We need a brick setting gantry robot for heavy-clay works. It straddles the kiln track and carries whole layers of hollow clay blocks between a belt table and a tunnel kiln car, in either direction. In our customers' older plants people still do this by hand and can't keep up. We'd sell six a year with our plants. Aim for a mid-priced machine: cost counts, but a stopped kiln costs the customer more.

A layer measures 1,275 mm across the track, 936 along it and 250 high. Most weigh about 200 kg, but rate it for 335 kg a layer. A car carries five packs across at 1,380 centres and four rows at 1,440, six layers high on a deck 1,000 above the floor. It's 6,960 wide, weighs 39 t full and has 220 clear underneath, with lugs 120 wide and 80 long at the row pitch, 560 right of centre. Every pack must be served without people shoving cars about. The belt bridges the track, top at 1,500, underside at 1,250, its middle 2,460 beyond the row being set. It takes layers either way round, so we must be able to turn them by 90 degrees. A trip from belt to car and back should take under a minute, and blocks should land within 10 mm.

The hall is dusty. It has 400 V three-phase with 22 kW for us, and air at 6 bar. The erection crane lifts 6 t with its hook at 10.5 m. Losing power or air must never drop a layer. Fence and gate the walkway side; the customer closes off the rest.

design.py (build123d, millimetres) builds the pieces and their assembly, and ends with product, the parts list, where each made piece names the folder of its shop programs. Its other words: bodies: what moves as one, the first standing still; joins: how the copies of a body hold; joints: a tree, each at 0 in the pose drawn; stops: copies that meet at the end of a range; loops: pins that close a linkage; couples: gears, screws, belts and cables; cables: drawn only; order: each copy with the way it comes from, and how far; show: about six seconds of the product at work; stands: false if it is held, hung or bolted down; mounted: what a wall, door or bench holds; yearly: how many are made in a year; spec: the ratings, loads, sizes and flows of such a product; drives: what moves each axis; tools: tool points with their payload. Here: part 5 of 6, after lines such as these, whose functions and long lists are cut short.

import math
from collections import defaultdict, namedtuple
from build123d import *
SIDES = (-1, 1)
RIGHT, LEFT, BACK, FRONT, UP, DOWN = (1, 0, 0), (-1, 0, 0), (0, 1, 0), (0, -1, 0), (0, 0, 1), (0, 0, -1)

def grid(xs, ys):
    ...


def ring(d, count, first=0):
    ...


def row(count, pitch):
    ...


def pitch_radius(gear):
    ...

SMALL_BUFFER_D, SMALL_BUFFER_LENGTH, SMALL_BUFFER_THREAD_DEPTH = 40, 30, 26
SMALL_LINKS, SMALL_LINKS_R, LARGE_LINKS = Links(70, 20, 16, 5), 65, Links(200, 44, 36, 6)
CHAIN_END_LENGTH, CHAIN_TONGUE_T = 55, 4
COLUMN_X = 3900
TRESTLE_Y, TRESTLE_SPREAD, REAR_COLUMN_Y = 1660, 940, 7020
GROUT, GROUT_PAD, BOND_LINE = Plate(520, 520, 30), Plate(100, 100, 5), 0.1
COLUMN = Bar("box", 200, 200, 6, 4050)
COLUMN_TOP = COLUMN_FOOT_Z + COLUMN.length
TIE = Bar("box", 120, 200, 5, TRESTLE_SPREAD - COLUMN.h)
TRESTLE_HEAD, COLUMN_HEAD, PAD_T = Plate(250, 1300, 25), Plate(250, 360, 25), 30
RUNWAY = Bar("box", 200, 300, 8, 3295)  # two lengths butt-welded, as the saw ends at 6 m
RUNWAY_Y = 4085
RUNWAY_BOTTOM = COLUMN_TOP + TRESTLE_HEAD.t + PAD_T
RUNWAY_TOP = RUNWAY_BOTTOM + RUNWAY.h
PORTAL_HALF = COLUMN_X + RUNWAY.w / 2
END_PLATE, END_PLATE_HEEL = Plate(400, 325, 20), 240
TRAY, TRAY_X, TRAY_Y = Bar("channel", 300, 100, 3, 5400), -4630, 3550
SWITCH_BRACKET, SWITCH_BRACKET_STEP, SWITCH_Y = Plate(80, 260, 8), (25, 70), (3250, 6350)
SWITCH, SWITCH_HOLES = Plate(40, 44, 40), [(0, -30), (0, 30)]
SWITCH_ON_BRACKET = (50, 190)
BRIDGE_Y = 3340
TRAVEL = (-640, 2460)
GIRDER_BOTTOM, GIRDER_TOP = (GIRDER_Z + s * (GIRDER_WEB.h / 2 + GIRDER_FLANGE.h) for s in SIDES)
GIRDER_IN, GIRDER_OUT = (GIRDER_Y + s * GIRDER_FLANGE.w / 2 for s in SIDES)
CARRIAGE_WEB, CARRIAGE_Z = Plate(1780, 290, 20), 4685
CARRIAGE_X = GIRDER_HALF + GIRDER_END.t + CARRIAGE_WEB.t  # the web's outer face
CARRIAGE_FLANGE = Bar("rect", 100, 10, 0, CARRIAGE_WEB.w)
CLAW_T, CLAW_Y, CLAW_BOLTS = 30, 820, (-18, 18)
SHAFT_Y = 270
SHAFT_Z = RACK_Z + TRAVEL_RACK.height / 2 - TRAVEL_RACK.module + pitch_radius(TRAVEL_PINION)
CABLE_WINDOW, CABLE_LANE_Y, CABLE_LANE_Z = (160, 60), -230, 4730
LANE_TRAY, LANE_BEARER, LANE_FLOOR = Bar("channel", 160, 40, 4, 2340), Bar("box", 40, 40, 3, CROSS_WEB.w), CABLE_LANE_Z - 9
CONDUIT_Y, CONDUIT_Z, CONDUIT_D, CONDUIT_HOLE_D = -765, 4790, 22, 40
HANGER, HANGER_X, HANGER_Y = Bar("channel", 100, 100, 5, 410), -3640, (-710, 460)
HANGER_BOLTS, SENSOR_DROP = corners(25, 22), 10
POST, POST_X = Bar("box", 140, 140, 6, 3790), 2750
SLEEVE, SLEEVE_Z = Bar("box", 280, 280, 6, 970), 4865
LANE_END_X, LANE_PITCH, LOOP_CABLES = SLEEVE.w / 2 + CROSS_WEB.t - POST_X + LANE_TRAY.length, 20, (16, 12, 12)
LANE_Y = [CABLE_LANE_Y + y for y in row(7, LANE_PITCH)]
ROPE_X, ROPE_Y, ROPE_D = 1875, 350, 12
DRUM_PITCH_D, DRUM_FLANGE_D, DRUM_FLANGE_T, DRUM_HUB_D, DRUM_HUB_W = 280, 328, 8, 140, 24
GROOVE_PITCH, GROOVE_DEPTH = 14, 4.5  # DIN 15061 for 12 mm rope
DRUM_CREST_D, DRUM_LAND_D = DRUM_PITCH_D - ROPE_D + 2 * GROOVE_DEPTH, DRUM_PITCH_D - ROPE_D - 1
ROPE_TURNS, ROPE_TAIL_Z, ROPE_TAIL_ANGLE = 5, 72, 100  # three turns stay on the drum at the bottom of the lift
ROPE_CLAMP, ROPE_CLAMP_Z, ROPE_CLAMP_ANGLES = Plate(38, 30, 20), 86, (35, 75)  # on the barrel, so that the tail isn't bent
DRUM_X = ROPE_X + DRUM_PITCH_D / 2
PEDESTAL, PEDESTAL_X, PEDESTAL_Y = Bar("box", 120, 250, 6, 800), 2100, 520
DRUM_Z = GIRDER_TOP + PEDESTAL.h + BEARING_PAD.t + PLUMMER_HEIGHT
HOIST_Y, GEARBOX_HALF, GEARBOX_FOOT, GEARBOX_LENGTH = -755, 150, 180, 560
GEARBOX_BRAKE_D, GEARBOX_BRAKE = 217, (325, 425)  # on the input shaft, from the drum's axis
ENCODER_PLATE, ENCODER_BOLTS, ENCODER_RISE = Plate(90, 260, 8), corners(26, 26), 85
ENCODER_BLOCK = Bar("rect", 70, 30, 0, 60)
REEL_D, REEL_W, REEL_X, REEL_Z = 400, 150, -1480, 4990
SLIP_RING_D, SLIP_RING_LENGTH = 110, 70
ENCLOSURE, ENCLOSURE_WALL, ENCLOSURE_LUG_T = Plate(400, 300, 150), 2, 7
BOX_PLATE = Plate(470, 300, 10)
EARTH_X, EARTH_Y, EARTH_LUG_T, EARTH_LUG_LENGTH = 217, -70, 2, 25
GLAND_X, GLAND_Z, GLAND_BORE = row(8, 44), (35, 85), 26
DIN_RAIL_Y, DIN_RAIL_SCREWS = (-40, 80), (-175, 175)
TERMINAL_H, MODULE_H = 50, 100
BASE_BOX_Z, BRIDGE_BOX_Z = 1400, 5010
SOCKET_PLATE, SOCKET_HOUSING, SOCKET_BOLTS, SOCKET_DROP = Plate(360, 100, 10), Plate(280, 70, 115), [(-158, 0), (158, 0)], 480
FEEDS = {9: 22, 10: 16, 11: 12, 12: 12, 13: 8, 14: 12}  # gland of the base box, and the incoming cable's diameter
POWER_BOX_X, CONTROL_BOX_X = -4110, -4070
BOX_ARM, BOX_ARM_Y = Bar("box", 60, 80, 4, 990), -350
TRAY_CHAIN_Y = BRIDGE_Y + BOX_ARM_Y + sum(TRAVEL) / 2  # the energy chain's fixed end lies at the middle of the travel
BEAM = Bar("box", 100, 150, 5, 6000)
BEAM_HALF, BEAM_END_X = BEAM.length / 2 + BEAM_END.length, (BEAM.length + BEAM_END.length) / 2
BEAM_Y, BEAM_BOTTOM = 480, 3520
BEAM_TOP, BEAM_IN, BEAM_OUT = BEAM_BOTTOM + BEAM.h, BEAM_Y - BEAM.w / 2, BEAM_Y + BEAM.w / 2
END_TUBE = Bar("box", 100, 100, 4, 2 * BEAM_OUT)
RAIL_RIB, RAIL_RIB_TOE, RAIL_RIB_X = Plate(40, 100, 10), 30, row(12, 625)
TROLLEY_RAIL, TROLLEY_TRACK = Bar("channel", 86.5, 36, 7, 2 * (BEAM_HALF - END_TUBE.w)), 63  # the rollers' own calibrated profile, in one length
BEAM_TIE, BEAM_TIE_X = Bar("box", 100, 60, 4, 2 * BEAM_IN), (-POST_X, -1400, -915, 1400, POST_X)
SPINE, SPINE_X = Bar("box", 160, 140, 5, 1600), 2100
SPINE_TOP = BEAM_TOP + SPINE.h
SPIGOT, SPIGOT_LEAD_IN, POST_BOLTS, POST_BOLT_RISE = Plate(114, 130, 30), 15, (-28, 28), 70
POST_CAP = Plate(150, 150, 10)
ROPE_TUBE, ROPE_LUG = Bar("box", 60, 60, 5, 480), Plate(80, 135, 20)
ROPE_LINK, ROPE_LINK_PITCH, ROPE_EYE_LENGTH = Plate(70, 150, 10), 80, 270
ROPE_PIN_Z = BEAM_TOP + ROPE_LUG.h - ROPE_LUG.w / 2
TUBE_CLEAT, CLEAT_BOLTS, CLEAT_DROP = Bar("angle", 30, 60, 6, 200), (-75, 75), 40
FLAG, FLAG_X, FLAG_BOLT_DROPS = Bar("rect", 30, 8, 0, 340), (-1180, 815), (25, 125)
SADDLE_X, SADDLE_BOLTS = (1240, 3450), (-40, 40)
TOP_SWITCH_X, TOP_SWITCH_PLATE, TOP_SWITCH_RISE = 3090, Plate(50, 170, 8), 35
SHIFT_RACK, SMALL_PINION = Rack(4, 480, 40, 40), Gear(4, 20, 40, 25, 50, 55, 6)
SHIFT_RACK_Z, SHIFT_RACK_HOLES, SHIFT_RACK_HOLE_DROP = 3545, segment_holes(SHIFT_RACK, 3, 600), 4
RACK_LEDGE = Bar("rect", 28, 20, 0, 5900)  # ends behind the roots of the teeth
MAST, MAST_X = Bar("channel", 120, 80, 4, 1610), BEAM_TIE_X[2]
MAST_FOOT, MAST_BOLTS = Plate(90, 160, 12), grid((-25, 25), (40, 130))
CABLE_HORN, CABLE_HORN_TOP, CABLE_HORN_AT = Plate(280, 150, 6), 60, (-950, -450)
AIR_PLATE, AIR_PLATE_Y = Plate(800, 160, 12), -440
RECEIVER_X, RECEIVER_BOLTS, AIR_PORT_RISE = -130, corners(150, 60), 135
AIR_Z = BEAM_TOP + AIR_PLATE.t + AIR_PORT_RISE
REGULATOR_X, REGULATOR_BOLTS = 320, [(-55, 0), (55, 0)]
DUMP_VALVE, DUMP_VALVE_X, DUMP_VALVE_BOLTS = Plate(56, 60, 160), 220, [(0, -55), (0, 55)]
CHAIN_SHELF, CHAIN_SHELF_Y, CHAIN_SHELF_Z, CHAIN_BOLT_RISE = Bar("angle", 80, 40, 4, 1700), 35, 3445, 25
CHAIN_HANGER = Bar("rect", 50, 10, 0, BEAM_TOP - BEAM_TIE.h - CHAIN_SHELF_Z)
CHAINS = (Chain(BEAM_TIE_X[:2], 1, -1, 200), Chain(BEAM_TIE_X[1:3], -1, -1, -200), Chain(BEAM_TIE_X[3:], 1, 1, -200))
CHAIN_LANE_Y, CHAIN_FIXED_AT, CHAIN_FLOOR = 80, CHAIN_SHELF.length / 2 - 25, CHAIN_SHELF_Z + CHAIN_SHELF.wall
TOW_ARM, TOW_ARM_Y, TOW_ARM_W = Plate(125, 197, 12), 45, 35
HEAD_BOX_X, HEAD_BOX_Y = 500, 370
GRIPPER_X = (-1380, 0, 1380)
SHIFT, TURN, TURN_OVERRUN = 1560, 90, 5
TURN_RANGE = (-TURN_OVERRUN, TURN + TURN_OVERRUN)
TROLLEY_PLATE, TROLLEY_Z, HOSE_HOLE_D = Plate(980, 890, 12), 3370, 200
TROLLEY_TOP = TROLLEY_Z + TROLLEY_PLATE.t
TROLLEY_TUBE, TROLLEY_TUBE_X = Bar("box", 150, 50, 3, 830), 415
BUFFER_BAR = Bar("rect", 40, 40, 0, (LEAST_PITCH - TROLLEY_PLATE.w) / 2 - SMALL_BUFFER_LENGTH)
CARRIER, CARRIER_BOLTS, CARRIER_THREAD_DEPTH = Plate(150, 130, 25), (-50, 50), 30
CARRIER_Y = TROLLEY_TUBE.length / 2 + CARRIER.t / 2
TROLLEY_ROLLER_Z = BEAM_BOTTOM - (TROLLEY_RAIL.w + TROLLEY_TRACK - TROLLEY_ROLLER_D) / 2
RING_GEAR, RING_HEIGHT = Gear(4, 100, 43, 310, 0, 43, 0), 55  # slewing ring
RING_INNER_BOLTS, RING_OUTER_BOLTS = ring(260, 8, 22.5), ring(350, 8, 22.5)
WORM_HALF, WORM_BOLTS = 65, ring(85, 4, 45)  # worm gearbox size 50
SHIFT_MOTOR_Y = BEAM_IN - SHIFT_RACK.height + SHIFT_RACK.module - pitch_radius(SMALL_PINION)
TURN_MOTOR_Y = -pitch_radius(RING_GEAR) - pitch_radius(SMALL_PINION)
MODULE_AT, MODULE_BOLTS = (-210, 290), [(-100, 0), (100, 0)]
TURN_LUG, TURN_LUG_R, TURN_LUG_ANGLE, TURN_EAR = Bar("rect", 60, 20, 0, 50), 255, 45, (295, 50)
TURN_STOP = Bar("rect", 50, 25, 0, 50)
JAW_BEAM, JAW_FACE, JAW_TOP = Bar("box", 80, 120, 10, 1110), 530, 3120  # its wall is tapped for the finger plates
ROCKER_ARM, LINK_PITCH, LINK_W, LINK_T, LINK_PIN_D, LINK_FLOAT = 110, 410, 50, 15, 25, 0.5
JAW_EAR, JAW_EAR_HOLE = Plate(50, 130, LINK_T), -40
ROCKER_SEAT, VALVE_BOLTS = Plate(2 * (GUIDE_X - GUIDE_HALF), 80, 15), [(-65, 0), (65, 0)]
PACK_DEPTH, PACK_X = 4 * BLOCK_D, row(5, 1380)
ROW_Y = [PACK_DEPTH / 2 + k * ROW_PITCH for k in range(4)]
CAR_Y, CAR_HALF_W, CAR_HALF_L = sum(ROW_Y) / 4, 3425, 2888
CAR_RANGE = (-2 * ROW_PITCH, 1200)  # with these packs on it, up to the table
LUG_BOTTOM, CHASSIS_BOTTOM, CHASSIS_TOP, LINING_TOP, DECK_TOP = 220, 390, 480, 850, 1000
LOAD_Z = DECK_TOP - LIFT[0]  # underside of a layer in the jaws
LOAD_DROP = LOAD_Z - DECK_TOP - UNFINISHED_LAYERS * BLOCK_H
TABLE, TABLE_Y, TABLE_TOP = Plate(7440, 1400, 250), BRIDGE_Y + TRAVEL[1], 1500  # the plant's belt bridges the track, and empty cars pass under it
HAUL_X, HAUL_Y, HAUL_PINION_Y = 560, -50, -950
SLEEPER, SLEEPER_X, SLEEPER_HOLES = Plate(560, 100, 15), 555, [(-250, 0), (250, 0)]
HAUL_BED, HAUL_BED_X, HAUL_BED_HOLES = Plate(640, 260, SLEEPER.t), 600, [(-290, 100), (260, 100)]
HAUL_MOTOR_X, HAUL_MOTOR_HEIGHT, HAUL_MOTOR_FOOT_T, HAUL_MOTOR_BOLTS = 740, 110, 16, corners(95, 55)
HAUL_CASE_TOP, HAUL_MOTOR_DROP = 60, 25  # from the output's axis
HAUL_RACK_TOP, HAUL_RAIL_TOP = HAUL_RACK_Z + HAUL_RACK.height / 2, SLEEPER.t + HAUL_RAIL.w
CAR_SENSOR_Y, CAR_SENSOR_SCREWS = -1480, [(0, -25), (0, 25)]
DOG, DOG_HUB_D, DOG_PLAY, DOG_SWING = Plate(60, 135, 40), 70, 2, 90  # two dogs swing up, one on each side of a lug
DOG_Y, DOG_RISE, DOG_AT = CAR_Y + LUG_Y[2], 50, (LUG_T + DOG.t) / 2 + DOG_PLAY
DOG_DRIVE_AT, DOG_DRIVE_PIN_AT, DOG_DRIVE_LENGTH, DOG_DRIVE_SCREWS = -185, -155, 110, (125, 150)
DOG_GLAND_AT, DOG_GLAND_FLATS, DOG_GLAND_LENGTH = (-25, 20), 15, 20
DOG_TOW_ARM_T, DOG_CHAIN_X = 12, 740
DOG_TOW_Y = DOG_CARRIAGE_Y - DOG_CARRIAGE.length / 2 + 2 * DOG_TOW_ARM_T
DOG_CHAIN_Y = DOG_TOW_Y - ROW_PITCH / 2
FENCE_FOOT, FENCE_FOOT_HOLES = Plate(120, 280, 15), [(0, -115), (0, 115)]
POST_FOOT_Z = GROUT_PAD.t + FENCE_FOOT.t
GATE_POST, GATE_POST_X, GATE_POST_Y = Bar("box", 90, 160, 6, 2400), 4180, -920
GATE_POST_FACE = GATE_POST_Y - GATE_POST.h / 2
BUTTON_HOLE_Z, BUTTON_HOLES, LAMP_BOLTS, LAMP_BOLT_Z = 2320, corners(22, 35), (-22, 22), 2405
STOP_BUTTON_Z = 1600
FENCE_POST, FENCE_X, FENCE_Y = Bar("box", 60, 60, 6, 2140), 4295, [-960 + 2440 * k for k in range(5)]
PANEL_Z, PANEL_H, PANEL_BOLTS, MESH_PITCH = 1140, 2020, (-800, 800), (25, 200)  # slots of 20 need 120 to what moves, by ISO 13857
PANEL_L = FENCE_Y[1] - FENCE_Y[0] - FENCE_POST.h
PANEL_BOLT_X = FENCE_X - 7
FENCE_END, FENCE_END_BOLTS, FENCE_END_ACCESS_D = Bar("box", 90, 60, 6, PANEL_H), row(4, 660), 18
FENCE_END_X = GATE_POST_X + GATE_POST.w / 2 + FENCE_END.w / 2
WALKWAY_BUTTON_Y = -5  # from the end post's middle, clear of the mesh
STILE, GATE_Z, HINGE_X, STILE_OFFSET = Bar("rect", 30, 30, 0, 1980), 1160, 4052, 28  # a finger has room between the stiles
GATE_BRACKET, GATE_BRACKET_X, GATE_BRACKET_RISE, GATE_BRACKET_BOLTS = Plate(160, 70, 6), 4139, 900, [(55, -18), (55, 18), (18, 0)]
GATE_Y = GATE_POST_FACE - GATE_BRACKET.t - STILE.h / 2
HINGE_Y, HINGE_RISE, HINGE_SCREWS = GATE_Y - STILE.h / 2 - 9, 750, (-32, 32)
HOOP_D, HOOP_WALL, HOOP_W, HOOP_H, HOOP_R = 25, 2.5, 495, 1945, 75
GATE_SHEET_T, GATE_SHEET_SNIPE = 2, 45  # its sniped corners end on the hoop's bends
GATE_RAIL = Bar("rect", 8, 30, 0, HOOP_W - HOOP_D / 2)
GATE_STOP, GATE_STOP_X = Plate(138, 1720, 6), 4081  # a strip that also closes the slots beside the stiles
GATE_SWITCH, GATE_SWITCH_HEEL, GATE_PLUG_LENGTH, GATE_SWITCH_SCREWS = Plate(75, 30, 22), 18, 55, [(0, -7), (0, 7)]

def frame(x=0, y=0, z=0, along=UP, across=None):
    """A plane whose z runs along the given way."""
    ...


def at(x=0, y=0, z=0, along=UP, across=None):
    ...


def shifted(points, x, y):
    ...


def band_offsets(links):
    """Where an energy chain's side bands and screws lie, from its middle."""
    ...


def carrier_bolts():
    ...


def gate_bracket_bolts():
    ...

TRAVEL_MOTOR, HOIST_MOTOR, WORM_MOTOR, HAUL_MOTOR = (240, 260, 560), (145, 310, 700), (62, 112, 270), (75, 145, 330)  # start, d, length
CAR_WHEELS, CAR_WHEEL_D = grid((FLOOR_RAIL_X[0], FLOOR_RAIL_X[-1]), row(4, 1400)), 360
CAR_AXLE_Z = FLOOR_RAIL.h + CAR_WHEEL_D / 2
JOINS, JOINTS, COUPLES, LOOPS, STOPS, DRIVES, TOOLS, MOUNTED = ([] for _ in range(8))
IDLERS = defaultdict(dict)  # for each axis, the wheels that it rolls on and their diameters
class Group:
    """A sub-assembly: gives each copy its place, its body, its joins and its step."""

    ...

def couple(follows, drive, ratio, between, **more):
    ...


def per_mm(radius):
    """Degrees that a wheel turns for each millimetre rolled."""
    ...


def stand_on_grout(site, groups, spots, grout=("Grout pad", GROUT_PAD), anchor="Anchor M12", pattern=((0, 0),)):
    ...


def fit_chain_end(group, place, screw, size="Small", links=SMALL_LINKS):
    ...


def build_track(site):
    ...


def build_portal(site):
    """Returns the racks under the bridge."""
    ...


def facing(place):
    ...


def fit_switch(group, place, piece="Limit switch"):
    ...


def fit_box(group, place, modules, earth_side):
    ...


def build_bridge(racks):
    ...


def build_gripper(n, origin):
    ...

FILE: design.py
def build_trolley(beam, n, x, rack):
    body, origin = f"trolley {n}", MIDDLE * Pos(x, 0, 0)
    for k, (u, end) in enumerate(grid(SIDES, SIDES), 1):
        carrier = Group(f"carrier {n}.{k}", body, origin * Pos(u * TROLLEY_TUBE_X, end * CARRIER_Y))
        carrier.put("Roller carrier", at(0, 0, TROLLEY_TOP + CARRIER.h / 2, BACK))
        carrier.screws("Trolley roller", frame(0, end * CARRIER.t / 2, TROLLEY_ROLLER_Z, (0, end, 0)))
        beam.mount(carrier, (0, -end, 0), 150)
    trolley, tips = Group(body, body, origin), []
    plate = trolley.put("Trolley plate", at(0, 0, TROLLEY_Z + TROLLEY_PLATE.t / 2))
    for s in SIDES:
        tube = trolley.put("Trolley tube", at(s * TROLLEY_TUBE_X, 0, TROLLEY_TOP + TROLLEY_TUBE.h / 2, BACK), weld=[plate])
        if n + s in (1, 2, 3):
            bar = at(s * (TROLLEY_PLATE.w + BUFFER_BAR.length) / 2, 0, TROLLEY_TOP + TROLLEY_TUBE.h / 2, (s, 0, 0))
            trolley.put("Buffer bar", bar, (s, 0, 0), weld=[tube])
            tips.append(Plane(bar).offset(BUFFER_BAR.length / 2))
    for s, angle in zip(SIDES, TURN_RANGE):
        stop = Rot(0, 0, TURN_LUG_ANGLE + angle) * Pos(TURN_LUG_R, s * ((TURN_LUG.h + TURN_STOP.h) / 2 + SMALL_BUFFER_LENGTH), TROLLEY_Z - TURN_STOP.length / 2)
        trolley.put("Turn stop", stop, DOWN, weld=[plate])
        tips.append(Plane(stop * at(0, -s * TURN_STOP.h / 2, 0, (0, -s, 0))))
    chain = CHAINS[n - 1]
    trolley.put("Tow arm", at(chain.arm_x, chain.lane * TOW_ARM_Y, TROLLEY_TOP, (chain.lane, 0, 0)), weld=[plate])
    buffers = [trolley.screws("Small buffer", tip)[0] for tip in tips]
    STOPS.extend({"joint": f"turn {n}", "at": angle, "between": [f"Turn lug-{n}", buffer]} for angle, buffer in zip(TURN_RANGE, buffers[-2:]))
    fit_chain_end(trolley, at(chain.arm_x, chain.lane * CHAIN_LANE_Y, TROLLEY_TOP + TOW_ARM.h, UP, (chain.way, 0, 0)), "Cap screw M5x12")
    trolley.put("Drive module", at(*MODULE_AT, TROLLEY_TOP))
    trolley.screws("Cap screw M8x16", frame(*MODULE_AT, TROLLEY_TOP + 5), MODULE_BOLTS)
    gripper, ring_gear = build_gripper(n, origin)
    r, motor_z = pitch_radius(SMALL_PINION), TROLLEY_TOP + WORM_HALF
    # The trolleys share their rails: each has its whole range only when the others make way
    trolley.joint(f"shift {n}", "slide", "lift beam", (0, 0, TROLLEY_ROLLER_Z), RIGHT, body, range=[-SHIFT, SHIFT],
                  after={f"shift {other}": math.copysign(SHIFT, other - n) for other in (1, 2, 3) if other != n})
    trolley.joint(f"turn {n}", "hinge", body, (0, 0, TROLLEY_Z - RING_HEIGHT / 2), UP, gripper.body, range=TURN_RANGE, after={"shift 1": -SPREAD, "shift 3": SPREAD})
    stages = (("shift", SHIFT_MOTOR_Y, 1, SHIFT_RACK_Z - SHIFT_RACK.face / 2, x * per_mm(r), per_mm(r), rack, (1100, 2000, 140)),
              ("turn", TURN_MOTOR_Y, -1, TROLLEY_Z - RING_HEIGHT + RING_GEAR.face, 180 / SMALL_PINION.teeth - 90, -RING_GEAR.teeth / SMALL_PINION.teeth, ring_gear, (220, 400, 42)))
    for axis, y, s, gear_z, phase, ratio, mate, (rated, peak, speed) in stages:
        turning, way = f"{axis} pinion {n}", (0, 0, s)
        place = at(0, y, motor_z, way, (s, 0, 0))
        motor = trolley.step([trolley.copy("Worm gearmotor", place), trolley.copy("Worm output", place * Rot(0, 0, phase), turning)], UP, 200)
        trolley.screws("Cap screw M8x25", frame(0, y, TROLLEY_Z, DOWN), WORM_BOLTS)
        hub = at(0, y, gear_z, way, (s, 0, 0)) * Rot(0, 0, phase)
        gear = trolley.put("Small pinion", hub, way, 120, turning)
        trolley.lock("Set screw M6x8", hub, SMALL_PINION.bore, (SMALL_PINION.face + SMALL_PINION.length) / 2, 8, turning)
        trolley.joint(turning, "hinge", body, (0, y, motor_z), UP)
        couple(turning, f"{axis} {n}", ratio, [gear, mate])
        DRIVES.append({"joint": f"{axis} {n}", "by": motor, "rated": rated, "peak": peak, "speed": speed, "brake": True})
    beam.mount(trolley, DOWN)
    beam.screws("Cap screw M12x30", frame(x, 0, TROLLEY_Z, DOWN), carrier_bolts(), body)
    beam.mount(gripper, DOWN)
    beam.screws("Cap screw M12x30", frame(x, 0, TROLLEY_TOP), RING_INNER_BOLTS, body, 120, [(-math.copysign(800, x + 1) if x else 300, 0, 0), (0, 0, 600)])


def build_lift_beam():
    beam, mid_z = Group("lift beam", "lift beam", MIDDLE), BEAM_BOTTOM + BEAM.h / 2
    tubes = {-1: beam.put("Front beam tube", at(0, -BEAM_Y, mid_z, RIGHT))}
    ties = {x: beam.put("Beam tie", at(x, 0, BEAM_TOP - BEAM_TIE.h / 2, BACK), BACK, weld=[tubes[-1]]) for x in BEAM_TIE_X}
    tubes[1] = beam.put("Rear beam tube", at(0, BEAM_Y, mid_z, RIGHT), BACK, weld=ties.values())
    stubs = {(s, end): beam.put("Right beam tube" if s > end else "Beam end", at(s * BEAM_END_X, end * BEAM_Y, mid_z, RIGHT), (s, 0, 0), weld=[tubes[end]])
             for s, end in grid(SIDES, SIDES)}
    for end in SIDES:
        lengths = [stubs[-1, end], tubes[end], stubs[1, end]]
        rail = beam.put("Trolley rail", at(0, end * BEAM_Y, BEAM_BOTTOM - TROLLEY_RAIL.w / 2, RIGHT, (0, 0, end)), DOWN, weld=lengths)
        for x in RAIL_RIB_X:
            beam.put("Rail rib", at(x, end * BEAM_Y, BEAM_BOTTOM, (end, 0, 0)), DOWN, weld=[rail, lengths[1 + round(x / BEAM.length)]])
    plugs = []
    for s in SIDES:
        x, z = s * (BEAM_HALF - END_TUBE.w / 2), BEAM_BOTTOM - END_TUBE.h / 2
        plugs.append(("Plug 100", beam.put("End tube", at(x, 0, z, BACK), DOWN, weld=[stubs[s, end] for end in SIDES]), [at(x, end * BEAM_OUT, z, (0, end, 0)) for end in SIDES]))
        z = BEAM_TOP + SPINE.h / 2
        spine = beam.put("Spine", at(s * SPINE_X, 0, z, RIGHT), weld=[tie for x, tie in ties.items() if s * x > SPINE_X - SPINE.length / 2])
        beam.put("Post spigot", at(s * POST_X, POST.wall - POST.h / 2 + SPIGOT.t / 2, SPINE_TOP, FRONT), weld=[spine])
        for end in SIDES:
            pair, z = [], BEAM_TOP + ROPE_TUBE.h / 2
            for u in SIDES:
                x = s * ROPE_X + u * (ROPE_LUG.w + ROPE_TUBE.w) / 2
                pair.append(beam.put("Rope tube", at(x, end * (SPINE.w + ROPE_TUBE.length) / 2, z, BACK), weld=[spine, tubes[end]]))
                plugs.append(("Plug 60", pair[-1], [at(x, end * (SPINE.w / 2 + ROPE_TUBE.length), z, (0, end, 0))]))
            beam.put("Rope lug", at(s * ROPE_X, end * ROPE_Y, ROPE_PIN_Z, FRONT), weld=pair)
    beam.put("Rack ledge", at(0, BEAM_IN - RACK_LEDGE.w / 2, SHIFT_RACK_Z + (SHIFT_RACK.face + RACK_LEDGE.h) / 2, RIGHT), FRONT, 100, weld=[tubes[1]])
    for chain in CHAINS:
        for x in chain.ties:
            beam.put("Chain hanger", at(x, chain.lane * (CHAIN_SHELF_Y - CHAIN_HANGER.h / 2), CHAIN_SHELF_Z + CHAIN_HANGER.length / 2), DOWN, weld=[ties[x]])
    beam.put("Mast foot", at(MAST_X, MAST_Y - MAST_FOOT.t / 2, BEAM_TOP + MAST_FOOT.h / 2, BACK), weld=[ties[MAST_X]])
    beam.put("Air plate", at(0, AIR_PLATE_Y, BEAM_TOP + AIR_PLATE.t / 2), weld=[tubes[-1]])
    beam.put("Cable horn", at(*CABLE_HORN_AT, BEAM_TOP, FRONT), weld=[tubes[-1]])
    beam.put("Box plate", HEAD_BOX * Pos(0, 0, -BOX_PLATE.t / 2), weld=[tubes[1]])
    beam.put("Top switch plate", TOP_SWITCH * Pos(0, -TOP_SWITCH_RISE, -TOP_SWITCH_PLATE.t / 2), FRONT, weld=[stubs[1, -1]])

    for piece, tube, places in plugs:
        for place in places:
            beam.put(piece, place, facing(place), 40, press=[tube])
    y = BEAM_IN - SHIFT_RACK.height / 2
    rack = beam.put("Shift rack", at(0, y, SHIFT_RACK_Z, RIGHT, UP), DOWN)
    beam.screws("Cap screw M10x55", frame(0, y + SHIFT_RACK_HOLE_DROP, SHIFT_RACK_Z - SHIFT_RACK.face / 2, DOWN), grid(SHIFT_RACK_HOLES, [0]), travel=200)
    for n, x in enumerate(GRIPPER_X, 1):
        build_trolley(beam, n, x, rack)
    for n, (hung_from, lane, way, _) in enumerate(CHAINS, 1):
        shelf, x, out = Group(f"chain shelf {n}", "lift beam", MIDDLE), sum(hung_from) / 2, (0, lane, 0)
        shelf.put("Chain shelf", at(x, lane * CHAIN_SHELF_Y, CHAIN_SHELF_Z, (lane, 0, 0)))
        fit_chain_end(shelf, at(x - way * CHAIN_FIXED_AT, lane * CHAIN_LANE_Y, CHAIN_FLOOR, UP, (way, 0, 0)), "Cap screw M5x8")
        beam.mount(shelf, out, 5, [(way * 100, 0, 0), (0, 0, 80), (way * 3500, 0, 0)])
        face = frame(x, lane * (CHAIN_SHELF_Y + CHAIN_SHELF.wall), CHAIN_SHELF_Z + CHAIN_BOLT_RISE, out)
        beam.screws("Bolt M8x12", face, [(tie - x, 0) for tie in hung_from], travel=110, then=[(100, 0, 0), (0, 0, 600)])
    for s, end in grid(SIDES, SIDES):
        pin = at(s * ROPE_X, end * ROPE_Y, ROPE_PIN_Z, (0, end, 0))
        for u in SIDES:
            beam.put("Rope link", pin * Pos(0, ROPE_LINK_PITCH / 2, u * (ROPE_LUG.t + ROPE_LINK.t) / 2) * Rot(0, 0, 90))
        beam.unit({"Rope eye": None, "Rope adjuster": None, "Rope stud": None}, pin * Pos(0, ROPE_LINK_PITCH))
        grip = ROPE_LUG.t / 2 + ROPE_LINK.t
        beam.screws("Load pin", Plane(pin).offset(grip))
        beam.screws("Shoulder screw 20x40", Plane(pin).offset(grip), [(0, ROPE_LINK_PITCH)])
        beam.screws("Lock nut", Plane(pin * at(0, 0, -grip, DOWN, LEFT)), [(0, 0), (0, ROPE_LINK_PITCH)])
    for s, flag_x in zip(SIDES, FLAG_X):
        beam.put("Tube cleat", at(s * ROPE_X, -BEAM_OUT, BEAM_TOP, RIGHT, FRONT), FRONT)
        beam.screws("Bolt M5x12", frame(s * ROPE_X, -BEAM_OUT - TUBE_CLEAT.wall, BEAM_TOP - CLEAT_DROP, FRONT), grid(CLEAT_BOLTS, [0]))
        # The flags are pointers, by which the zero of the trolleys' absolute encoders is checked
        beam.put("Home flag", at(flag_x, -BEAM_OUT - FLAG.h / 2, BEAM_TOP - FLAG.length / 2), FRONT)
        beam.screws("Bolt M5x16", frame(flag_x, -BEAM_OUT - FLAG.h, BEAM_TOP, FRONT), [(0, -drop) for drop in FLAG_BOLT_DROPS])
    for x in SADDLE_X:
        beam.put("Cable saddle", at(x, -BEAM_Y, BEAM_TOP))
        beam.screws("Bolt M5x16", frame(x, -BEAM_Y, BEAM_TOP + 10), grid(SADDLE_BOLTS, [0]))
    fit_switch(beam, TOP_SWITCH, "Top switch")
    for piece, x, bolts, aside in (("Air receiver", RECEIVER_X, RECEIVER_BOLTS, -500), ("Filter regulator", REGULATOR_X, REGULATOR_BOLTS, 0),
                                   ("Dump valve", DUMP_VALVE_X, DUMP_VALVE_BOLTS, 0)):
        beam.put(piece, at(x, AIR_PLATE_Y, BEAM_TOP + AIR_PLATE.t))
        beam.screws("Bolt M8x16", frame(x, AIR_PLATE_Y, BEAM_TOP + AIR_PLATE.t + 5), bolts, travel=30, then=[(aside, 0, 5), (0, 0, 600)])
    fit_box(beam, HEAD_BOX, "Remote IO", 1)
    mast = beam.put("Cable mast", at(MAST_X, MAST_Y, BEAM_TOP + MAST.length / 2), BACK)
    beam.screws("Bolt M8x16", frame(MAST_X, MAST_Y + MAST.wall, BEAM_TOP, BACK), MAST_BOLTS, travel=120)
    beam.put("Strain relief", MAST_CLAMP, UP, 40, clamp=[mast])
    return beam


def build_fence(site):
    # Only this side's guard belongs to the machine; the plant's fences and light curtains, which close the other sides, are left out
    def stand(piece, bar, x, y):
        post = Group(f"post at {y}", "portal")
        foot = post.put("Fence foot", at(x, y, POST_FOOT_Z - FENCE_FOOT.t / 2))
        post.put(piece, at(x, y, POST_FOOT_Z + bar.length / 2), weld=[foot])
        stand_on_grout(site, [post], shifted(FENCE_FOOT_HOLES, x, y))

    stand("Gate post", GATE_POST, GATE_POST_X, GATE_POST_Y)
    site.put("Fence end post", at(FENCE_END_X, FENCE_Y[0], PANEL_Z), RIGHT)
    site.screws("Cap screw M6x12", frame(FENCE_END_X - FENCE_END.w / 2 + FENCE_END.wall, FENCE_Y[0], PANEL_Z, RIGHT), grid([0], FENCE_END_BOLTS), travel=130)
    for near, far in zip(FENCE_Y, FENCE_Y[1:]):
        stand("Fence post", FENCE_POST, FENCE_X, far)
        site.put("Mesh panel", at(PANEL_BOLT_X, (near + far) / 2, PANEL_Z, RIGHT), RIGHT)
        for end in SIDES:
            site.screws("Bolt M6x16", frame(PANEL_BOLT_X, (near + far) / 2 + end * (PANEL_L / 2 - 8), PANEL_Z, (0, -end, 0)), grid([0], PANEL_BOLTS))
    site.put("Signal lamp", at(GATE_POST_X, GATE_POST_FACE + GATE_POST.wall, LAMP_BOLT_Z))
    site.screws("Cap screw M5x16", frame(GATE_POST_X, GATE_POST_FACE, LAMP_BOLT_Z, FRONT), grid(LAMP_BOLTS, [0]))
    fit_switch(site, STOP_BUTTON, "Stop button")
    fit_switch(site, WALKWAY_BUTTON, "Stop button")

    jamb, plate_y = Group("gate jamb", "portal"), GATE_POST_FACE - GATE_BRACKET.t / 2
    stile = jamb.put("Gate stile", at(HINGE_X + STILE_OFFSET, GATE_Y, GATE_Z))
    for s in SIDES:
        jamb.put("Gate bracket", at(GATE_BRACKET_X, plate_y, GATE_Z + s * GATE_BRACKET_RISE, FRONT), BACK, weld=[stile])
    stop = jamb.put("Gate stop", at(GATE_STOP_X, GATE_Y + (STILE.h + GATE_STOP.t) / 2, GATE_Z, FRONT), BACK, weld=[stile])
    site.mount(jamb, FRONT)
    site.screws("Bolt M6x12", frame(0, GATE_POST_FACE - GATE_BRACKET.t, 0, FRONT), gate_bracket_bolts())
    gate, edge = Group("gate", "gate"), HINGE_X - STILE_OFFSET - STILE.w / 2
    stile = gate.put("Gate stile", at(HINGE_X - STILE_OFFSET, GATE_Y, GATE_Z))
    rail = gate.put("Gate rail", at(edge - GATE_RAIL.length / 2, GATE_Y, GATE_Z, RIGHT), LEFT, weld=[stile])
    hoop = gate.put("Gate hoop", at(edge, GATE_Y, GATE_Z, FRONT), LEFT, weld=[stile, rail])
    gate.put("Gate sheet", at(edge, GATE_Y + (HOOP_D + GATE_SHEET_T) / 2, GATE_Z, FRONT), BACK, weld=[stile, hoop])
    site.mount(gate, LEFT)
    for s in SIDES:
        z = GATE_Z + s * HINGE_RISE
        hinge = site.unit({"Hinge fixed": None, "Hinge moving": "gate"}, at(HINGE_X, HINGE_Y, z), FRONT)
        heads = [site.screws("Cap screw M5x12", frame(HINGE_X + u * STILE_OFFSET, HINGE_Y + 5, z, FRONT), grid([0], HINGE_SCREWS), body)[0]
                 for u, body in zip(SIDES, ("gate", "portal"))]
        for u, piece, body in zip(SIDES, ("Gate actuator", "Gate switch"), ("gate", "portal")):
            stile_end = frame(HINGE_X + u * STILE_OFFSET, GATE_Y, GATE_Z + s * STILE.length / 2, (0, 0, s))
            site.put(piece, Location(stile_end), FRONT, body=body)
            site.screws("Cap screw M5x12", stile_end.offset(6), GATE_SWITCH_SCREWS, body)
    site.joint("gate", "hinge", "portal", (HINGE_X, HINGE_Y, GATE_Z), UP, range=[0, 180], holds_by=hinge)
    # Springs in the hinges shut the gate against its stop plate; wide open, the hinges lie folded on their screw heads
    STOPS.extend([{"joint": "gate", "at": 0, "between": [stile, stop]}, {"joint": "gate", "at": 180, "between": heads}])

def bring_in_the_work(site):
    car = [site.copy("Car chassis", at(0, CAR_Y), "car"), site.copy("Car lining", at(0, CAR_Y), "car")]
    site.joint("car", "slide", "portal", (0, CAR_Y, CAR_AXLE_Z), BACK, range=CAR_RANGE, lifts_off=True, comes_out=True, after={"dogs": DOG_SWING})
    for n, (x, y) in enumerate(CAR_WHEELS, 1):
        wheel, axle = f"car wheel {n}", (x, CAR_Y + y, CAR_AXLE_Z)
        car.append(site.copy("Car wheel", at(*axle, RIGHT), wheel))
        site.joint(wheel, "hinge", "car", axle, LEFT)
        IDLERS["car"][wheel] = CAR_WHEEL_D
    decks = [site.copy("Deck blocks", at(0, y, LINING_TOP, FRONT), "car") for y in ROW_Y]
    site.step(car + decks, UP, 400)
    for y, deck in zip(ROW_Y[2::-1], decks[2::-1]):
        for x in PACK_X:
            unfinished = y == ROW_Y[2] and x in GRIPPER_X
            site.put("Unfinished pack" if unfinished else "Block pack", at(x, y, DECK_TOP, FRONT), UP, 100, "car", rests=[deck])
            if unfinished:
                n, spot = GRIPPER_X.index(x) + 1, (x, BRIDGE_Y, LOAD_Z - LOAD_DROP)
                site.put("Block layer", at(*spot, FRONT), UP, 100, f"layer {n}")
                site.joint(f"layer {n}", "slide", f"gripper {n}", spot, UP, range=[0, LOAD_DROP], loose=True)
    MOUNTED.append(site.put("Grouping table", at(0, TABLE_Y)))


MIDDLE = Pos(0, BRIDGE_Y, 0)
BEDDED = Pos(0, 0, GROUT_PAD.t)
SPREAD = 300  # the outer trolleys move out this far before the grippers turn
CAR_STEP, SIDE_STEP = 400, 1000
SENSOR_Z = GIRDER_BOTTOM - HANGER.length / 2 - SENSOR_DROP
VALVE_Z = JAW_TOP + JAW_EAR.t + 2 * LINK_T + 3 * LINK_FLOAT + ROCKER_SEAT.t
MAST_Y = -70
MAST_CLAMP = at(MAST_X + MAST.w / 2 - MAST.wall, MAST_Y + MAST.h / 2, BEAM_TOP + MAST.length, LEFT, UP)
BASE_BOX = at(-COLUMN_X, TRESTLE_Y - TRESTLE_SPREAD / 2 - COLUMN.h / 2 - BOX_PLATE.t, BASE_BOX_Z, FRONT)
SUPPLY_CONNECTOR = BASE_BOX * Pos(0, -SOCKET_DROP)
AIR_INLET = at(-PORTAL_HALF - TOP_SWITCH_PLATE.t, TRESTLE_Y - TRESTLE_SPREAD / 2 + 40, BASE_BOX_Z + 300, LEFT)
POWER_BOX = at(POWER_BOX_X, BOX_ARM_Y - BOX_ARM.w / 2 - BOX_PLATE.t, BRIDGE_BOX_Z, FRONT)
CONTROL_BOX = at(CONTROL_BOX_X, BOX_ARM_Y + (BOX_ARM.w + BOX_PLATE.w) / 2, BRIDGE_BOX_Z, RIGHT)
HEAD_BOX = at(HEAD_BOX_X, HEAD_BOX_Y, BEAM_TOP + BOX_PLATE.t)
ENCODERS = {s: at(s * DRUM_X, PEDESTAL_Y + PEDESTAL.w / 2 + ENCODER_BLOCK.h + ENCODER_PLATE.t, DRUM_Z, BACK) for s in SIDES}
DRUMS = {(s, end): at(s * DRUM_X, end * ROPE_Y, DRUM_Z, (0, -end, 0), UP) for s, end in grid(SIDES, SIDES)}
RUNWAY_SWITCHES = [at(PORTAL_HALF + SWITCH_ON_BRACKET[0], y, GIRDER_BOTTOM + 20, FRONT) for y in SWITCH_Y]
TOP_SWITCH = at(TOP_SWITCH_X, -BEAM_OUT - TOP_SWITCH_PLATE.t, BEAM_TOP + 50, FRONT)
STOP_BUTTON = at(GATE_POST_X - GATE_POST.w / 2, GATE_POST_Y, STOP_BUTTON_Z, LEFT)
WALKWAY_BUTTON = at(FENCE_END_X + FENCE_END.w / 2, FENCE_Y[0] + WALKWAY_BUTTON_Y, PANEL_Z, RIGHT)


def build_machine():
    site = Group("site", "portal")
    build_track(site)
    racks = build_portal(site)
    site.mount(build_bridge(racks), UP, 1000)
    for s, end in grid(SIDES, SIDES):
        top = (s * (CARRIAGE_X + CARRIAGE_FLANGE.w / 2), BRIDGE_Y + end * CLAW_Y, CARRIAGE_Z - CARRIAGE_WEB.h / 2)
        site.put("Rail claw", at(*top, (0, -s, 0)), (-s, 0, 0), body="bridge")
        site.screws("Cap screw M12x30", frame(*top).offset(CARRIAGE_FLANGE.h), grid(CLAW_BOLTS, [0]), "bridge", 120, [(s * 1200, 0, 0)])
    site.mount(build_lift_beam(), DOWN, 1700)  # it stands on trestles until its posts and ropes are in
    for s in SIDES:
        post = Group(f"{'left' if s < 0 else 'right'} post", "lift beam", MIDDLE)
        tube = post.put("Guide post", at(s * POST_X, 0, SPINE_TOP + POST.length / 2))
        post.put("Post cap", at(s * POST_X, 0, SPINE_TOP + POST.length + POST_CAP.t / 2), weld=[tube])
        site.mount(post, UP, 1900)
        site.screws("Bolt M16x30", frame(s * POST_X, BRIDGE_Y - POST.h / 2, SPINE_TOP + POST_BOLT_RISE, FRONT), grid(POST_BOLTS, [0]), "lift beam")
    build_fence(site)
    bring_in_the_work(site)
    return site.steps


# ================================================================ Ropes, cables and hoses
CABLES = []
BEND = 4  # radius of every bend, in diameters
BLACK, GREY, AIR, EARTH = "black rubber", "grey plastic", "light grey plastic", "green plastic"
CHAIN_X, CHAIN_LOOP_Y = [TRAY_X - x for x in row(4, 32)], BOX_ARM_Y + TRAVEL[1] / 2 + 100
RISER_X, RISER_Y = -4045, [1375 + y for y in row(4, 30)]
LOOP_X = -130


def cable(d, finish, origin, *legs):
    """Each leg is a body and the corners of the run that is tied to it; from leg to leg the cable hangs free."""
    # The ties along the steelwork and the plugs on the units are left out
    through = []
    for body, *run in legs:
        points = [(origin * Pos(*point)).position for point in run]
        ways = [(b - a).normalized() for a, b in zip(points, points[1:])]
        stations = [(points[0], ways[0])]
        for corner, before, after in zip(points[1:], ways, ways[1:]):
            back = BEND * d * math.tan(math.radians(before.get_angle(after)) / 2)
            stations += [(corner - before * back, before), (corner + after * back, after)]
        through += [[body, [round(v, 2) for v in point], [round(v, 4) for v in way]] for point, way in [*stations, (points[-1], ways[-1])]]
    CABLES.append({"d": d, "finish": finish, "through": through})


def lead(box, gland, out):
    """From a terminal block, through its gland, to a corner so far outside the box's wall."""
    tier, k = divmod(gland, len(GLAND_X))
    return [tuple((box * Pos(GLAND_X[k], y, GLAND_Z[tier])).position) for y in (DIN_RAIL_Y[0] - TERMINAL_H / 2, -ENCLOSURE.h / 2 - out)]


def energy_chain(links, origin, way, loop, fixed, towed):
    """Each end is a body and the middle of the chain over its screws; the loop begins so far ahead of the fixed end."""
    # The links between the end brackets are drawn as their two side bands
    way = Vector(way)
    bend = Vector(fixed[1]).dot(way) + loop
    for offset in band_offsets(links):
        starts = [Vector(point) + Vector(UP).cross(way) * offset + way * CHAIN_END_LENGTH for _, point in (fixed, towed)]
        lower, upper = ([tuple(start), tuple(start + way * (bend - start.dot(way)))] for start in starts)
        cable(links.side, "black plastic", origin, (fixed[0], *lower), (towed[0], *upper[::-1]))


def lay_ropes():
    for (s, drums), end in grid(zip(SIDES, ("left drums", "right drums")), SIDES):
        turns = [("bridge", angle, DRUM_PITCH_D / 2, GROOVE_PITCH * angle / 360) for angle in range(0, 360 * ROPE_TURNS, 30)]
        tail = [(drums, angle, (DRUM_LAND_D + ROPE_D) / 2, ROPE_TAIL_Z) for angle in (15, *ROPE_CLAMP_ANGLES, ROPE_TAIL_ANGLE)]
        through = [["lift beam", [s * ROPE_X, BRIDGE_Y + end * ROPE_Y, ROPE_PIN_Z + ROPE_LINK_PITCH + ROPE_EYE_LENGTH], UP]]
        for body, angle, r, z in turns + tail:
            (u, v), = ring(2, 1, angle)
            point = [s * (DRUM_X - r * u), BRIDGE_Y + end * (ROPE_Y - z), DRUM_Z + r * v]
            through.append([body, [round(a, 2) for a in point], [round(s * v, 4), 0, round(u, 4)]])
        CABLES.append({"d": ROPE_D, "finish": "steel", "through": through})


def wire_boxes():
    """Each box: links from its terminals to its modules, and an earth wire to a screw of its own in the steelwork."""
    for body, place, earth in (("portal", BASE_BOX, 3), ("bridge", MIDDLE * POWER_BOX, 2), ("bridge", MIDDLE * CONTROL_BOX, 6), ("lift beam", MIDDLE * HEAD_BOX, 6)):
        for x in GLAND_X[2:6]:
            cable(5, BLACK, place, (body, (x, DIN_RAIL_Y[0] + TERMINAL_H / 2, GLAND_Z[0]), (x, DIN_RAIL_Y[1] - MODULE_H / 2, GLAND_Z[0])))
        start, side = lead(Pos(), earth, 55), math.copysign(1, GLAND_X[earth])
        (x, y, _), lug_x = start[1], side * (EARTH_X + EARTH_LUG_LENGTH)
        cable(5, EARTH, place, (body, *start, (x + side * 35, y, 4), (lug_x + side * 25, y, 4), (lug_x + side * 25, EARTH_Y, 4), (lug_x, EARTH_Y, 4)))


def wire_haulage():
    y, z, side = CAR_SENSOR_Y - 57, SLEEPER.t + 40, DOG_CHAIN_X + 45
    x, motor_y, motor_z = HAUL_MOTOR_X + 0.78 * HAUL_MOTOR[1], HAUL_PINION_Y - HAUL_MOTOR[0] - 0.3 * HAUL_MOTOR[2], SLEEPER.t + HAUL_MOTOR_HEIGHT - HAUL_MOTOR_DROP
    cable(9, BLACK, BEDDED, ("portal", (side, y, z), (x + 50, y, z), (x + 50, motor_y, motor_z), (x, motor_y, motor_z)))
    u, plug_z = DOG_CHAIN_X - 95, HAUL_RAIL_TOP + 25
    cable(5, BLACK, BEDDED, ("portal", (u + 50, y, z), (u, y, z), (u, y, plug_z), (u, CAR_SENSOR_Y, plug_z), (HAUL_X + 15, CAR_SENSOR_Y, plug_z)))
    low, loop, drive_y = SLEEPER.t + SMALL_LINKS.h / 2, DOG_TOW_Y + 2 * CHAIN_END_LENGTH, DOG_Y + DOG_DRIVE_AT - DOG_DRIVE_LENGTH - DOG_GLAND_LENGTH
    high, gland_x = low + 2 * SMALL_LINKS_R, HAUL_X - DOG_GLAND_AT[0]
    energy_chain(SMALL_LINKS, BEDDED, BACK, loop - DOG_CHAIN_Y, ("portal", (DOG_CHAIN_X, DOG_CHAIN_Y, low)), ("pusher", (DOG_CHAIN_X, DOG_TOW_Y, high)))
    cable(8, BLACK, BEDDED,
          ("portal", (side, y, low), (x + 50, y, low), (x + 50, HAUL_PINION_Y + HAUL_BED.h, low - 5), (DOG_CHAIN_X, HAUL_Y, 0),
           (DOG_CHAIN_X, DOG_CHAIN_Y - 300, 0), (DOG_CHAIN_X, DOG_CHAIN_Y - SLEEPER.h, low), (DOG_CHAIN_X, loop, low)),
          ("pusher", (DOG_CHAIN_X, loop, high), (DOG_CHAIN_X, DOG_TOW_Y - 50, high), (gland_x, DOG_TOW_Y - 50, high), (gland_x, drive_y, high)))


def wire_portal():
    def over_the_portal(gland, k):
        """Up the back of the left front column and behind the front cross beam, to the inner face of the right runway."""
        start, x, z = lead(BASE_BOX, gland, 110 - 15 * k), inner - 10 * k, RUNWAY_BOTTOM + 100 + 10 * k
        (_, y, low), beside, front = start[1], BOX_PLATE.w / 2 + 60 - COLUMN_X - 15 * k, RUNWAY_Y - RUNWAY.length + 5
        along_the_beam = [(face, front + 20, z), (PORTAL_HALF - END_PLATE.w, front, z), (PORTAL_HALF - 2 * END_PLATE.w, front - END_PLATE.t, z)]
        up_the_column = [(x, behind, BASE_BOX_Z + 500), *round_the_head(x, behind + 10 * k, z)]
        return [*start, (beside, y, low), (beside, behind, low), *[(-u, v, w) for u, v, w in up_the_column + along_the_beam], *along_the_beam[::-1]], z

    def round_the_head(x, y, z):
        edge = COLUMN_X - TRESTLE_HEAD.w / 2 - 8
        return [(x, behind, COLUMN_TOP - 200), (edge, y, COLUMN_TOP - 30), (edge, y, RUNWAY_BOTTOM + 20), (face, y, z)]

    for gland, d in FEEDS.items():
        cable(d, BLACK, Pos(), ("portal", *lead(BASE_BOX, gland, SOCKET_DROP - (ENCLOSURE.h + SOCKET_HOUSING.h) / 2)))
    behind, inner, face = TRESTLE_Y - (TRESTLE_SPREAD - COLUMN.h) / 2 + 5, COLUMN_X - TIE.w / 2 - 8, COLUMN_X - RUNWAY.w / 2 - 6
    run, z = over_the_portal(5, 0)
    down_the_column = [*round_the_head(inner, behind, z)[::-1], (inner, behind, 500), (4200, behind, 150), (4200, behind - 300, 5)]
    x, post_y, z = STOP_BUTTON.position
    cable(8, BLACK, Pos(), ("portal", *run, *down_the_column, (4200, -600, 5), (x - 12, -740, 5), (x - 12, post_y + 20, 200), (x - 12, post_y + 20, z - 23)))
    for s in SIDES:
        plug = (HINGE_X + STILE_OFFSET + GATE_SWITCH.w - GATE_SWITCH_HEEL + GATE_PLUG_LENGTH, GATE_Y, GATE_Z + s * (STILE.length + GATE_SWITCH.t) / 2)
        corner, y, low, back = FENCE_END_X - 38 + 3 * s, FENCE_Y[0] - FENCE_END.h / 2 - 4, 60 - 5 * s, post_y + GATE_POST.h / 2 + 15
        cable(5, BLACK, Pos(), ("portal", plug, (corner, *plug[1:]), (corner, y, plug[2] - 60), (corner, y, low), (corner, back, low), (x - 30, back, low),
                                (x - 30, post_y + 8 * s, 250), (x - 30, post_y + 8 * s, z - 23)))
    u, v, w = WALKWAY_BUTTON.position
    cable(5, BLACK, Pos(), ("portal", (u + 12, v - 18, w - 23), (u + 12, v - 18, 45), (FENCE_END_X - 25, v - 18, 45), (FENCE_END_X - 25, back, 45),
                            (x - 30, back, 45), (x - 30, post_y - 24, 250), (x - 30, post_y - 24, z - 23)))
    top = LAMP_BOLT_Z + 15
    cable(5, BLACK, Pos(), ("portal", (x - 12, post_y + 20, z + 23), (x - 12, post_y + 20, top + 30), (GATE_POST_X - 20, GATE_POST_FACE + 14, top + 30), (GATE_POST_X - 20, GATE_POST_FACE + 14, top)))
    for k, place in enumerate(RUNWAY_SWITCHES, 1):
        run, z = over_the_portal(5 + k, k)
        (x, y, top), under, side = (place * Pos(0, -SWITCH.h / 2, 25)).position, RUNWAY_BOTTOM - 6, PORTAL_HALF + 6
        cable(6, BLACK, Pos(), ("portal", *run, (face, y, z), (face, y, under), (side, y, under), (side, y, z), (x, y, RUNWAY_TOP), (x, y, top)))


def wire_bridge():
    def up_to_the_chain(k, start):
        x, y = CHAIN_X[k], RISER_Y[k]
        run = [*start, (RISER_X, y, start[-1][2]), (RISER_X, y, low + 130), (x, y, low + 130), (x, y + 500, low)]
        return ("portal", *[(u, v - BRIDGE_Y, w) for u, v, w in run], (x, CHAIN_LOOP_Y, low)), [(x, CHAIN_LOOP_Y, high), (x, BOX_ARM_Y - 130 - 30 * k, high)]

    low, high, fixed_y = RUNWAY_BOTTOM + TRAY.wall + LARGE_LINKS.h / 2, GIRDER_TOP - LARGE_LINKS.h / 2, TRAY_CHAIN_Y - BRIDGE_Y
    energy_chain(LARGE_LINKS, MIDDLE, BACK, CHAIN_LOOP_Y - fixed_y, ("portal", (TRAY_X, fixed_y, low)), ("bridge", (TRAY_X, BOX_ARM_Y, high)))
    for k, (d, box, gland) in enumerate(((CONDUIT_D, POWER_BOX, 0), (18, POWER_BOX, 1), (14, CONTROL_BOX, 0))):
        start = lead(BASE_BOX, k, 130 + 30 * k)
        fixed, arm = up_to_the_chain(k, start + [(RISER_X - 60, *start[1][1:])] * (k == 2))
        cable(d, BLACK, MIDDLE, fixed, ("bridge", *arm, *lead(box, gland, 200 + 30 * k)[::-1]))
    cable(8, BLACK, MIDDLE, ("bridge", *lead(CONTROL_BOX, 8, 80), *lead(POWER_BOX, 5, 80)[::-1]))

    def along_the_lane(box, gland, lane, z=CABLE_LANE_Z):
        start = lead(box, gland, BRIDGE_BOX_Z - ENCLOSURE.h / 2 - z)
        return [*start, (-CARRIAGE_X - 70, LANE_Y[lane], z)]

    start = lead(POWER_BOX, 4, 150)
    x, y, under = 0.78 * HOIST_MOTOR[1], HOIST_Y + HOIST_MOTOR[0] + 0.3 * HOIST_MOTOR[2], GIRDER_TOP + 150
    cable(CONDUIT_D, BLACK, MIDDLE, ("bridge", *start, (start[1][0], CONDUIT_Y, CONDUIT_Z), (LOOP_X, CONDUIT_Y, CONDUIT_Z), (LOOP_X, CONDUIT_Y, under), (LOOP_X, y, under),
                                     (x + 130, y, under), (x + 130, y, DRUM_Z), (x, y, DRUM_Z)))
    x, z = 0.78 * TRAVEL_MOTOR[1], SHAFT_Z + TRAVEL_MOTOR[0] + 0.3 * TRAVEL_MOTOR[2]
    cable(16, BLACK, MIDDLE, ("bridge", *along_the_lane(POWER_BOX, 7, 0), (x + 100, LANE_Y[0], CABLE_LANE_Z), (x + 100, SHAFT_Y, CABLE_LANE_Z), (x + 100, SHAFT_Y, z), (x, SHAFT_Y, z)))
    top, second = GIRDER_TOP + 4, CABLE_LANE_Z + 19
    for s, gland, z in zip(SIDES, (11, 3), (second, CABLE_LANE_Z)):
        x, plug_y = SLEEVE.w / 2 + 55 + 10 * s - POST_X, ENCODERS[s].position.Y + 60
        y = plug_y + 48 - 10 * s
        cable(8, BLACK, MIDDLE, ("bridge", *along_the_lane(CONTROL_BOX, gland, 4, z), (x, LANE_Y[4], z), (x, LANE_Y[4], top), (x, y, top),
                                 (s * DRUM_X, y, top), (s * DRUM_X, y, DRUM_Z), (s * DRUM_X, plug_y, DRUM_Z)))
    for s, gland, lane in zip(SIDES, (15, 14), (0, 2)):
        brake_x = DRUM_X - sum(GEARBOX_BRAKE) / 2
        x, y = 10 * lane - brake_x, -PEDESTAL_Y
        along_the_girder = [(x, y, top), (brake_x, y, top)] * (s > 0)
        cable(8, BLACK, MIDDLE, ("bridge", *along_the_lane(POWER_BOX, gland, lane, second), (x, LANE_Y[lane], second), (x, LANE_Y[lane], top), *along_the_girder,
                                 (s * brake_x, HOIST_Y, top), (s * brake_x, HOIST_Y, DRUM_Z - GEARBOX_BRAKE_D / 2)))
    cable(12, BLACK, MIDDLE, ("bridge", *along_the_lane(CONTROL_BOX, 9, 1, second), (REEL_X, LANE_Y[1], second), (REEL_X, LANE_Y[1], REEL_Z - SLIP_RING_D / 2)))
    for k, hanger_y in enumerate(HANGER_Y):
        x, y, under = HANGER_X - 15 * k, hanger_y + HANGER.wall + 20, GIRDER_BOTTOM - 6
        round_the_hanger = [(x - 50, 0, under), (x - 50, y + HANGER.h, under), (x, y + HANGER.h, under)] * k
        cable(5, BLACK, MIDDLE, ("bridge", *along_the_lane(CONTROL_BOX, 4 + k, 5 + k), (x, LANE_Y[5 + k], CABLE_LANE_Z), (x, LANE_Y[5 + k], under), *round_the_hanger,
                                 (x, y, under), (x, y, SENSOR_Z + 32)))

    def down_the_mast(k, z):
        # The hanging loop from the bridge's middle to the top of the mast; both its legs hang free from their clamps, but are drawn tied
        x, y, top = (MAST_CLAMP * Pos(75, row(3, LANE_PITCH)[k], CABLE_LANE_Z - LANE_FLOOR)).position
        foot_x = MAST_X + row(3, 30)[k]
        return ([(LOOP_X - 20 * k, LANE_Y[k + 1], CABLE_LANE_Z), (LOOP_X - 20 * k, LANE_Y[k + 1], GIRDER_BOTTOM - 500)],
                [(MAST_X + 130, y, GIRDER_BOTTOM - 250), (x + 140, y, top), (x, y, top), (x, y, top - 200), (foot_x, y, z), (foot_x, 150 - 20 * k, z)])

    for k, (d, box, gland) in enumerate(zip(LOOP_CABLES, (POWER_BOX, CONTROL_BOX), (6, 1))):
        end = lead(HEAD_BOX, k, 100 + 20 * k)
        upper, lower = down_the_mast(k, end[0][2])
        cable(d, GREY, MIDDLE, ("bridge", *along_the_lane(box, gland, k + 1), *upper), ("lift beam", *lower, *end[::-1]))
    x, y, z = AIR_INLET.position
    fixed, arm = up_to_the_chain(3, [(x - 25, y + 22, z)])
    upper, lower = down_the_mast(2, BEAM_TOP + 20)
    port_x = REGULATOR_X + 30
    cable(12, AIR, MIDDLE, fixed, ("bridge", *arm, (POWER_BOX_X - 250, LANE_Y[3], CABLE_LANE_Z), *upper),
          ("lift beam", *lower, (0, -300, BEAM_TOP + 20), (port_x + 80, -300, BEAM_TOP + 20), (port_x + 80, AIR_PLATE_Y, AIR_Z), (port_x, AIR_PLATE_Y, AIR_Z)))
    x, y, end = REEL_X + REEL_D / 2 - 24, REEL_W / 2 - GIRDER_IN, lead(HEAD_BOX, 2, 400)
    horn = (CABLE_HORN_AT[0], CABLE_HORN_AT[1] + 10, BEAM_TOP + 2 * CABLE_HORN.h / 3)
    cable(12, BLACK, MIDDLE, ("bridge", (x, y, REEL_Z), (x, y, GIRDER_BOTTOM)),
          ("lift beam", (x, y, BEAM_TOP + 300), (x, y, horn[2]), horn, (MAST_X + 300, *end[1][1:]), *end[::-1]))
